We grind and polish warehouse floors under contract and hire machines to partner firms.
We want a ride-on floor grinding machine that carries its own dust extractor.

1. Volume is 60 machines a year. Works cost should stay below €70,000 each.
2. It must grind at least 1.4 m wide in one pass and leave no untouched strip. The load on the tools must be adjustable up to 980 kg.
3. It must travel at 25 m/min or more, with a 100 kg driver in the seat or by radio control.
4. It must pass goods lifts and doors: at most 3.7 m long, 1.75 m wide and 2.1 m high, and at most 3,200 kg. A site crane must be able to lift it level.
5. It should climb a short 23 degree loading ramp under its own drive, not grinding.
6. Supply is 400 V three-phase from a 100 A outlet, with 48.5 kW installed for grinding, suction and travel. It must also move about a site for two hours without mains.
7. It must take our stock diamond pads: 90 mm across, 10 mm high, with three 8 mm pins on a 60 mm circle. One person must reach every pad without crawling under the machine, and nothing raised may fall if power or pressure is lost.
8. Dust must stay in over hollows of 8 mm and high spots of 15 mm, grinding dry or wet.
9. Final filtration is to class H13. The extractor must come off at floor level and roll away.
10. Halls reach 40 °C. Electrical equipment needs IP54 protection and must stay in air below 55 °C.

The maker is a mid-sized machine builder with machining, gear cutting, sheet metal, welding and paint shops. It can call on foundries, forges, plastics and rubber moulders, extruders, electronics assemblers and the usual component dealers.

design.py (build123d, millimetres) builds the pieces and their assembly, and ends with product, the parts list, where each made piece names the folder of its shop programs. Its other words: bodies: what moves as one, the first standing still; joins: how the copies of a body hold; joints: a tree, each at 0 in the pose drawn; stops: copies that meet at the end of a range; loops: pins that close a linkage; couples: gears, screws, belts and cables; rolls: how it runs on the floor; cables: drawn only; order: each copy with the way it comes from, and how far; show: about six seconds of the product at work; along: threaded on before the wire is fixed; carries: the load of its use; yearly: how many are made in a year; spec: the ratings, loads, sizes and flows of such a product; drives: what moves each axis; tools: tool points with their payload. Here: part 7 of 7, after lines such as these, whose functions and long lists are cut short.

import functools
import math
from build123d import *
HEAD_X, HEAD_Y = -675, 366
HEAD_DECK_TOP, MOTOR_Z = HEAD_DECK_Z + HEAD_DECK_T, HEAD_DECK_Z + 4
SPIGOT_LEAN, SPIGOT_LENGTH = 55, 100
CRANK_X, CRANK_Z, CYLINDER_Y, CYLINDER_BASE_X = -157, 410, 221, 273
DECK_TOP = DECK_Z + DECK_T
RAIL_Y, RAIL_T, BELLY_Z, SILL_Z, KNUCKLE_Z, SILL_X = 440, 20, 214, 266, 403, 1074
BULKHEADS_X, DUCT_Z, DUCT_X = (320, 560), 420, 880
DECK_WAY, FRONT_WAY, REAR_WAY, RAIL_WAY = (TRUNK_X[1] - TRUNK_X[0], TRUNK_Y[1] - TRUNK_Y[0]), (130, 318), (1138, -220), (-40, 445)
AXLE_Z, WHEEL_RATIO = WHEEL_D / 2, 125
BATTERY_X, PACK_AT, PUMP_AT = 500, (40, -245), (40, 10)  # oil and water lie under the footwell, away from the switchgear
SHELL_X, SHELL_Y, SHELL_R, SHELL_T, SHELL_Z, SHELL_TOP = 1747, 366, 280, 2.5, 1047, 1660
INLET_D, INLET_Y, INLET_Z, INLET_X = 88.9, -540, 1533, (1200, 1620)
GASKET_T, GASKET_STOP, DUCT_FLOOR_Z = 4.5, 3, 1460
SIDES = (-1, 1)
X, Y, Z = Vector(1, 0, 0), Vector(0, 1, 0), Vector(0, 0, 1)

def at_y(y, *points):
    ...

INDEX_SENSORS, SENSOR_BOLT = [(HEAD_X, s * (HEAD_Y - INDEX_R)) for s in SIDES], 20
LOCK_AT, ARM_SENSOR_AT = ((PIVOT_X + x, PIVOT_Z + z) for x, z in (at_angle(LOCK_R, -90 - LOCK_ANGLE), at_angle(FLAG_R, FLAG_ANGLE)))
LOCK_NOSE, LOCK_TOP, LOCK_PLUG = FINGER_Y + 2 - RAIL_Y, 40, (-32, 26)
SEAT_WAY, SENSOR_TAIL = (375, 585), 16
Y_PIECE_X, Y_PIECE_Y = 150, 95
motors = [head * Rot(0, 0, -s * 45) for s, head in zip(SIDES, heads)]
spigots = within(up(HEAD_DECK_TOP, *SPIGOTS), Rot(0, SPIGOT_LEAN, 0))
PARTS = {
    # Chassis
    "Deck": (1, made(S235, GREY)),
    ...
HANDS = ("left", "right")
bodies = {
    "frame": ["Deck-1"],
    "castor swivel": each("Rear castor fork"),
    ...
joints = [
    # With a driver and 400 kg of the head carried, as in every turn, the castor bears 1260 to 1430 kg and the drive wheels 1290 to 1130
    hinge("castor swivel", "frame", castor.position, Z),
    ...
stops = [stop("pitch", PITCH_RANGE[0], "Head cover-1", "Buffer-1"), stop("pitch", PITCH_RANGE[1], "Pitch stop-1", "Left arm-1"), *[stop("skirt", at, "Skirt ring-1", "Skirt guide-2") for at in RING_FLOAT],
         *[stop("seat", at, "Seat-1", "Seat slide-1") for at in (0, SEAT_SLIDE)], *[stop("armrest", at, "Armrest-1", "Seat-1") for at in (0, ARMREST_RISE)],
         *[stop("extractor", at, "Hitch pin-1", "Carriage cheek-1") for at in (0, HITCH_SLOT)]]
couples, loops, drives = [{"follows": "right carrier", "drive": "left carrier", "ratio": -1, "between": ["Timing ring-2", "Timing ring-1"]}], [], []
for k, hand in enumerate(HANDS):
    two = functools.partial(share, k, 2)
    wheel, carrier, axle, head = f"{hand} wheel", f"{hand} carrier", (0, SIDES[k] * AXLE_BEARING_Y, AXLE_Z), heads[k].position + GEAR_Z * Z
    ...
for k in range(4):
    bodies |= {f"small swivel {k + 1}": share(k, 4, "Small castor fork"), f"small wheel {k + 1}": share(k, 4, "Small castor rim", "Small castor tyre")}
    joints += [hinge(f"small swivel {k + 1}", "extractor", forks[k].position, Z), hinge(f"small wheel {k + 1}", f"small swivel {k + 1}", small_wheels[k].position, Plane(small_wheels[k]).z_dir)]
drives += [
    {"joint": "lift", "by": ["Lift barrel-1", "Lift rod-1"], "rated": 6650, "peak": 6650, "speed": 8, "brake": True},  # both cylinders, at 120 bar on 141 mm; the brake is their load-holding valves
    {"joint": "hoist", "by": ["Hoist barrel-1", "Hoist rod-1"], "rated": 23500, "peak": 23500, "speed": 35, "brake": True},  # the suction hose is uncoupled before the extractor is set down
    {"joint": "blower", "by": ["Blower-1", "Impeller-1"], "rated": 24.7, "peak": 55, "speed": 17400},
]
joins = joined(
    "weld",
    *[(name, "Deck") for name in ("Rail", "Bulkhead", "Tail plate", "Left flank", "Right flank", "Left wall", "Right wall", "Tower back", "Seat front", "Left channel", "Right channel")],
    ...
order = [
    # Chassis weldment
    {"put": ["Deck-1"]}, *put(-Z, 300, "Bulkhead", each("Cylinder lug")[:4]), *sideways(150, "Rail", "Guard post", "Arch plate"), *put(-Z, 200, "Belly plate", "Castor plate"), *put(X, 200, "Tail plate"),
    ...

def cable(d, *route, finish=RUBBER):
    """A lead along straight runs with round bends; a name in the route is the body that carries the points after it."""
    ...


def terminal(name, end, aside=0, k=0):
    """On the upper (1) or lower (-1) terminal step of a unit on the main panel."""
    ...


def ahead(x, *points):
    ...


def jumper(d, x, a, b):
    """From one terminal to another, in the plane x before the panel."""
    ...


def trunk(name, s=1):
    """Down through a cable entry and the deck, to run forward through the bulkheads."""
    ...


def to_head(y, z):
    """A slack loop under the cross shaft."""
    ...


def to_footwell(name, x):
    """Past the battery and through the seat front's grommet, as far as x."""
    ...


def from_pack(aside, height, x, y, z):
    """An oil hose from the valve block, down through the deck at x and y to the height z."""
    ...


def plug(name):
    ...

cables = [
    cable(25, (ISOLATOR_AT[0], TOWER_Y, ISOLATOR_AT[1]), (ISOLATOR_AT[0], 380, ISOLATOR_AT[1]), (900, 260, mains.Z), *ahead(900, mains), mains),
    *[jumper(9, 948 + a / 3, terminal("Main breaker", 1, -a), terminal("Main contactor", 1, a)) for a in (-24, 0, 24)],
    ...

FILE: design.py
for k, s in enumerate(SIDES):
    inverter, servo = functools.partial(terminal, "Inverter", k=k), functools.partial(terminal, "Servo drive", k=k)
    power, resolver = ([(motors[k] * Pos(211 + run, y, z)).position for run, z in ((out, 480), (out, 650), (0, 650))] for y, out in ((-18, 62), (24, 30)))
    battery, supply = terminal("Battery contactor", -1, 10 + 16 * s), terminal("Battery contactor", 1, 3 + 8 * s)
    breaker, barrel = functools.partial(terminal, "Inverter breaker", k=k), s * (CYLINDER_Y + 12)
    guard, lock_y, sensor_y = terminal("Safety relay", -1, 11 + 3 * s), s * (RAIL_Y + LOCK_PLUG[1]), s * (RAIL_Y + SENSOR_TAIL)
    cables += [
        jumper(18, 932, terminal("Main contactor", -1, s * 22), breaker(1)),
        jumper(18, 884, breaker(-1), inverter(1, s * 40)),
        jumper(7, 910, inverter(-1, s * 60), terminal("Brake resistor", 1, s * 60, k)),
        cable(18, (990, s * 265, 795), (990, s * 265, 730), (860, s * 220, 745), *trunk("motor", s), *to_head(s * 147, 476), *power),
        cable(7, inverter(-1), *ahead(850, inverter(-1)), *trunk("resolver", s), *to_head(s * 164, 480), *resolver),
        cable(5, "pitch", (*INDEX_SENSORS[k], HEAD_DECK_TOP + 20), (*INDEX_SENSORS[k], 500), *[(motors[k] * Pos(175, 0, z)).position for z in (540, 615)]),
        jumper(5, 926, terminal("Safety relay", 1, 8 * s), servo(1, -s * 48)),
        jumper(6, 910, servo(-1, s * 40), inverter(1, s * 70)),
        jumper(5, 985, servo(-1, -s * 40), plug(f"{HANDS[k]} servo")),
        cable(6, guard, *ahead(934 + 6 * s, guard), (925 + 6 * s, 140, 720), *to_footwell(HANDS[k], 200), (200, SEAT_WAY[0] + 6 * s, 531 - 5 * s), (200, s * 300, 531 - 5 * s), (200, s * 300, 481), (200, s * 395, 481),
              (40, s * 395, 481), *at_y(s * 385, RAIL_WAY), *at_y(s * 466, RAIL_WAY), *at_y(s * 476, (-120, 430)), *at_y(sensor_y + s * 22, ARM_SENSOR_AT), *at_y(sensor_y, ARM_SENSOR_AT)),
        cable(4, *at_y(sensor_y, ARM_SENSOR_AT), *at_y(sensor_y + s * 16, ARM_SENSOR_AT), *at_y(lock_y, (LOCK_AT[0], LOCK_AT[1] + LOCK_PLUG[0] - 24), (LOCK_AT[0], LOCK_AT[1] + LOCK_PLUG[0]))),
        cable(14, (BATTERY_X + 170, s * 255, DECK_TOP + 404), (810, s * 255, DECK_TOP + 404), *ahead(810, battery), battery),
        cable(14, supply, *ahead(935, supply), (935, supply.Y, 1180), *ahead(935, servo(-1)), servo(-1)),
        cable(24, servo(1), *ahead(858, servo(1)), (858, s * 150, 1300), (858, s * 150, 800), *trunk("wheel", s), (70, s * 147, 446), (0, s * 165, 380), (0, s * 165, AXLE_Z + 90)),
        cable(7, servo(1, -s * 30), *ahead(872, servo(1, -s * 30)), (872, s * 115, 1320), (872, s * 115, 800), *trunk("encoder", s), (100, s * 160, 426), (0, s * 125, 345), (0, s * 125, AXLE_Z + 90)),
        cable(10, *from_pack(8 * s, 575, 218, s * FRONT_WAY[1], 450), f"{HANDS[k]} barrel", (218, barrel, 450)),
        cable(10, *from_pack(8 * s, 550, 180, s * FRONT_WAY[1], 450), f"{HANDS[k]} barrel", (21, s * FRONT_WAY[1], 450), (21, barrel, 450)),
        # A stretch hose, polyurethane on a spring-steel helix, which draws out to twice its length and so gives the 160 mm that the lift asks
        cable(60, (BULKHEADS_X[0] - Y_PIECE_X, s * Y_PIECE_Y, DUCT_Z), (70, s * Y_PIECE_Y, DUCT_Z), (-80, s * Y_PIECE_Y, 390), "pitch", *[(spigots[k] * Pos(0, 0, SPIGOT_LENGTH + run)).position for run in (120, 0)]),
    ]

product = {
    "name": "Ride-on twin-head planetary floor grinder with dust extractor",
    "yearly": 60,
    "pieces": {name: entry if "bought" in entry else {"folder": name.lower().replace(" ", "_"), **entry} for name, (_, entry) in PARTS.items()},
    "bodies": bodies,
    "joins": joins,
    "joints": joints,
    "loops": loops,
    "couples": couples,
    "stops": stops,
    "drives": drives,
    "tools": [{"on": "Head deck-1", "at": [HEAD_X, 0, 0], "payload_kg": 0}],  # the heads carry nothing
    "rolls": {"along": [-1, 0, 0], "wheels": [["left wheel", "Wheel-1"], ["right wheel", "Wheel-2"], ["castor wheel", "Rear castor tyre-1"]]},
    "cables": cables,
    "order": order,
    "carries": [{"on": ["Seat-1"], "newtons": 1000}, {"on": ["Step tread-1"], "newtons": 1000}],
    "show": [
        {"move": {"roll": 500, "left carrier": 180, "blower": 1440}, "seconds": 3, "steady": True},
        {"move": {"lift": 40, "hoist": 80}, "seconds": 2},
        {"move": {"lift": 0, "hoist": 0}, "seconds": 1.5},
    ],
    "spec": {
        "size": [3340, 1590, 1777], "grams": 2890000, "volts": 400, "watts": 48500,
        "loads": [{"joint": "left wheel", "newton_metres": 1200}, {"on": "Tool plate-1", "newtons": 1200, "way": list(Z)}],  # a slope of 23 degrees; an eighth of 980 kg
        "flows": [{"of": "air", "in": [INLET_X[0] + 20, INLET_Y, INLET_Z], "out": [SHELL_X, SHELL_Y - 160, DUCT_FLOOR_Z], "bore": 76}],
    },
}
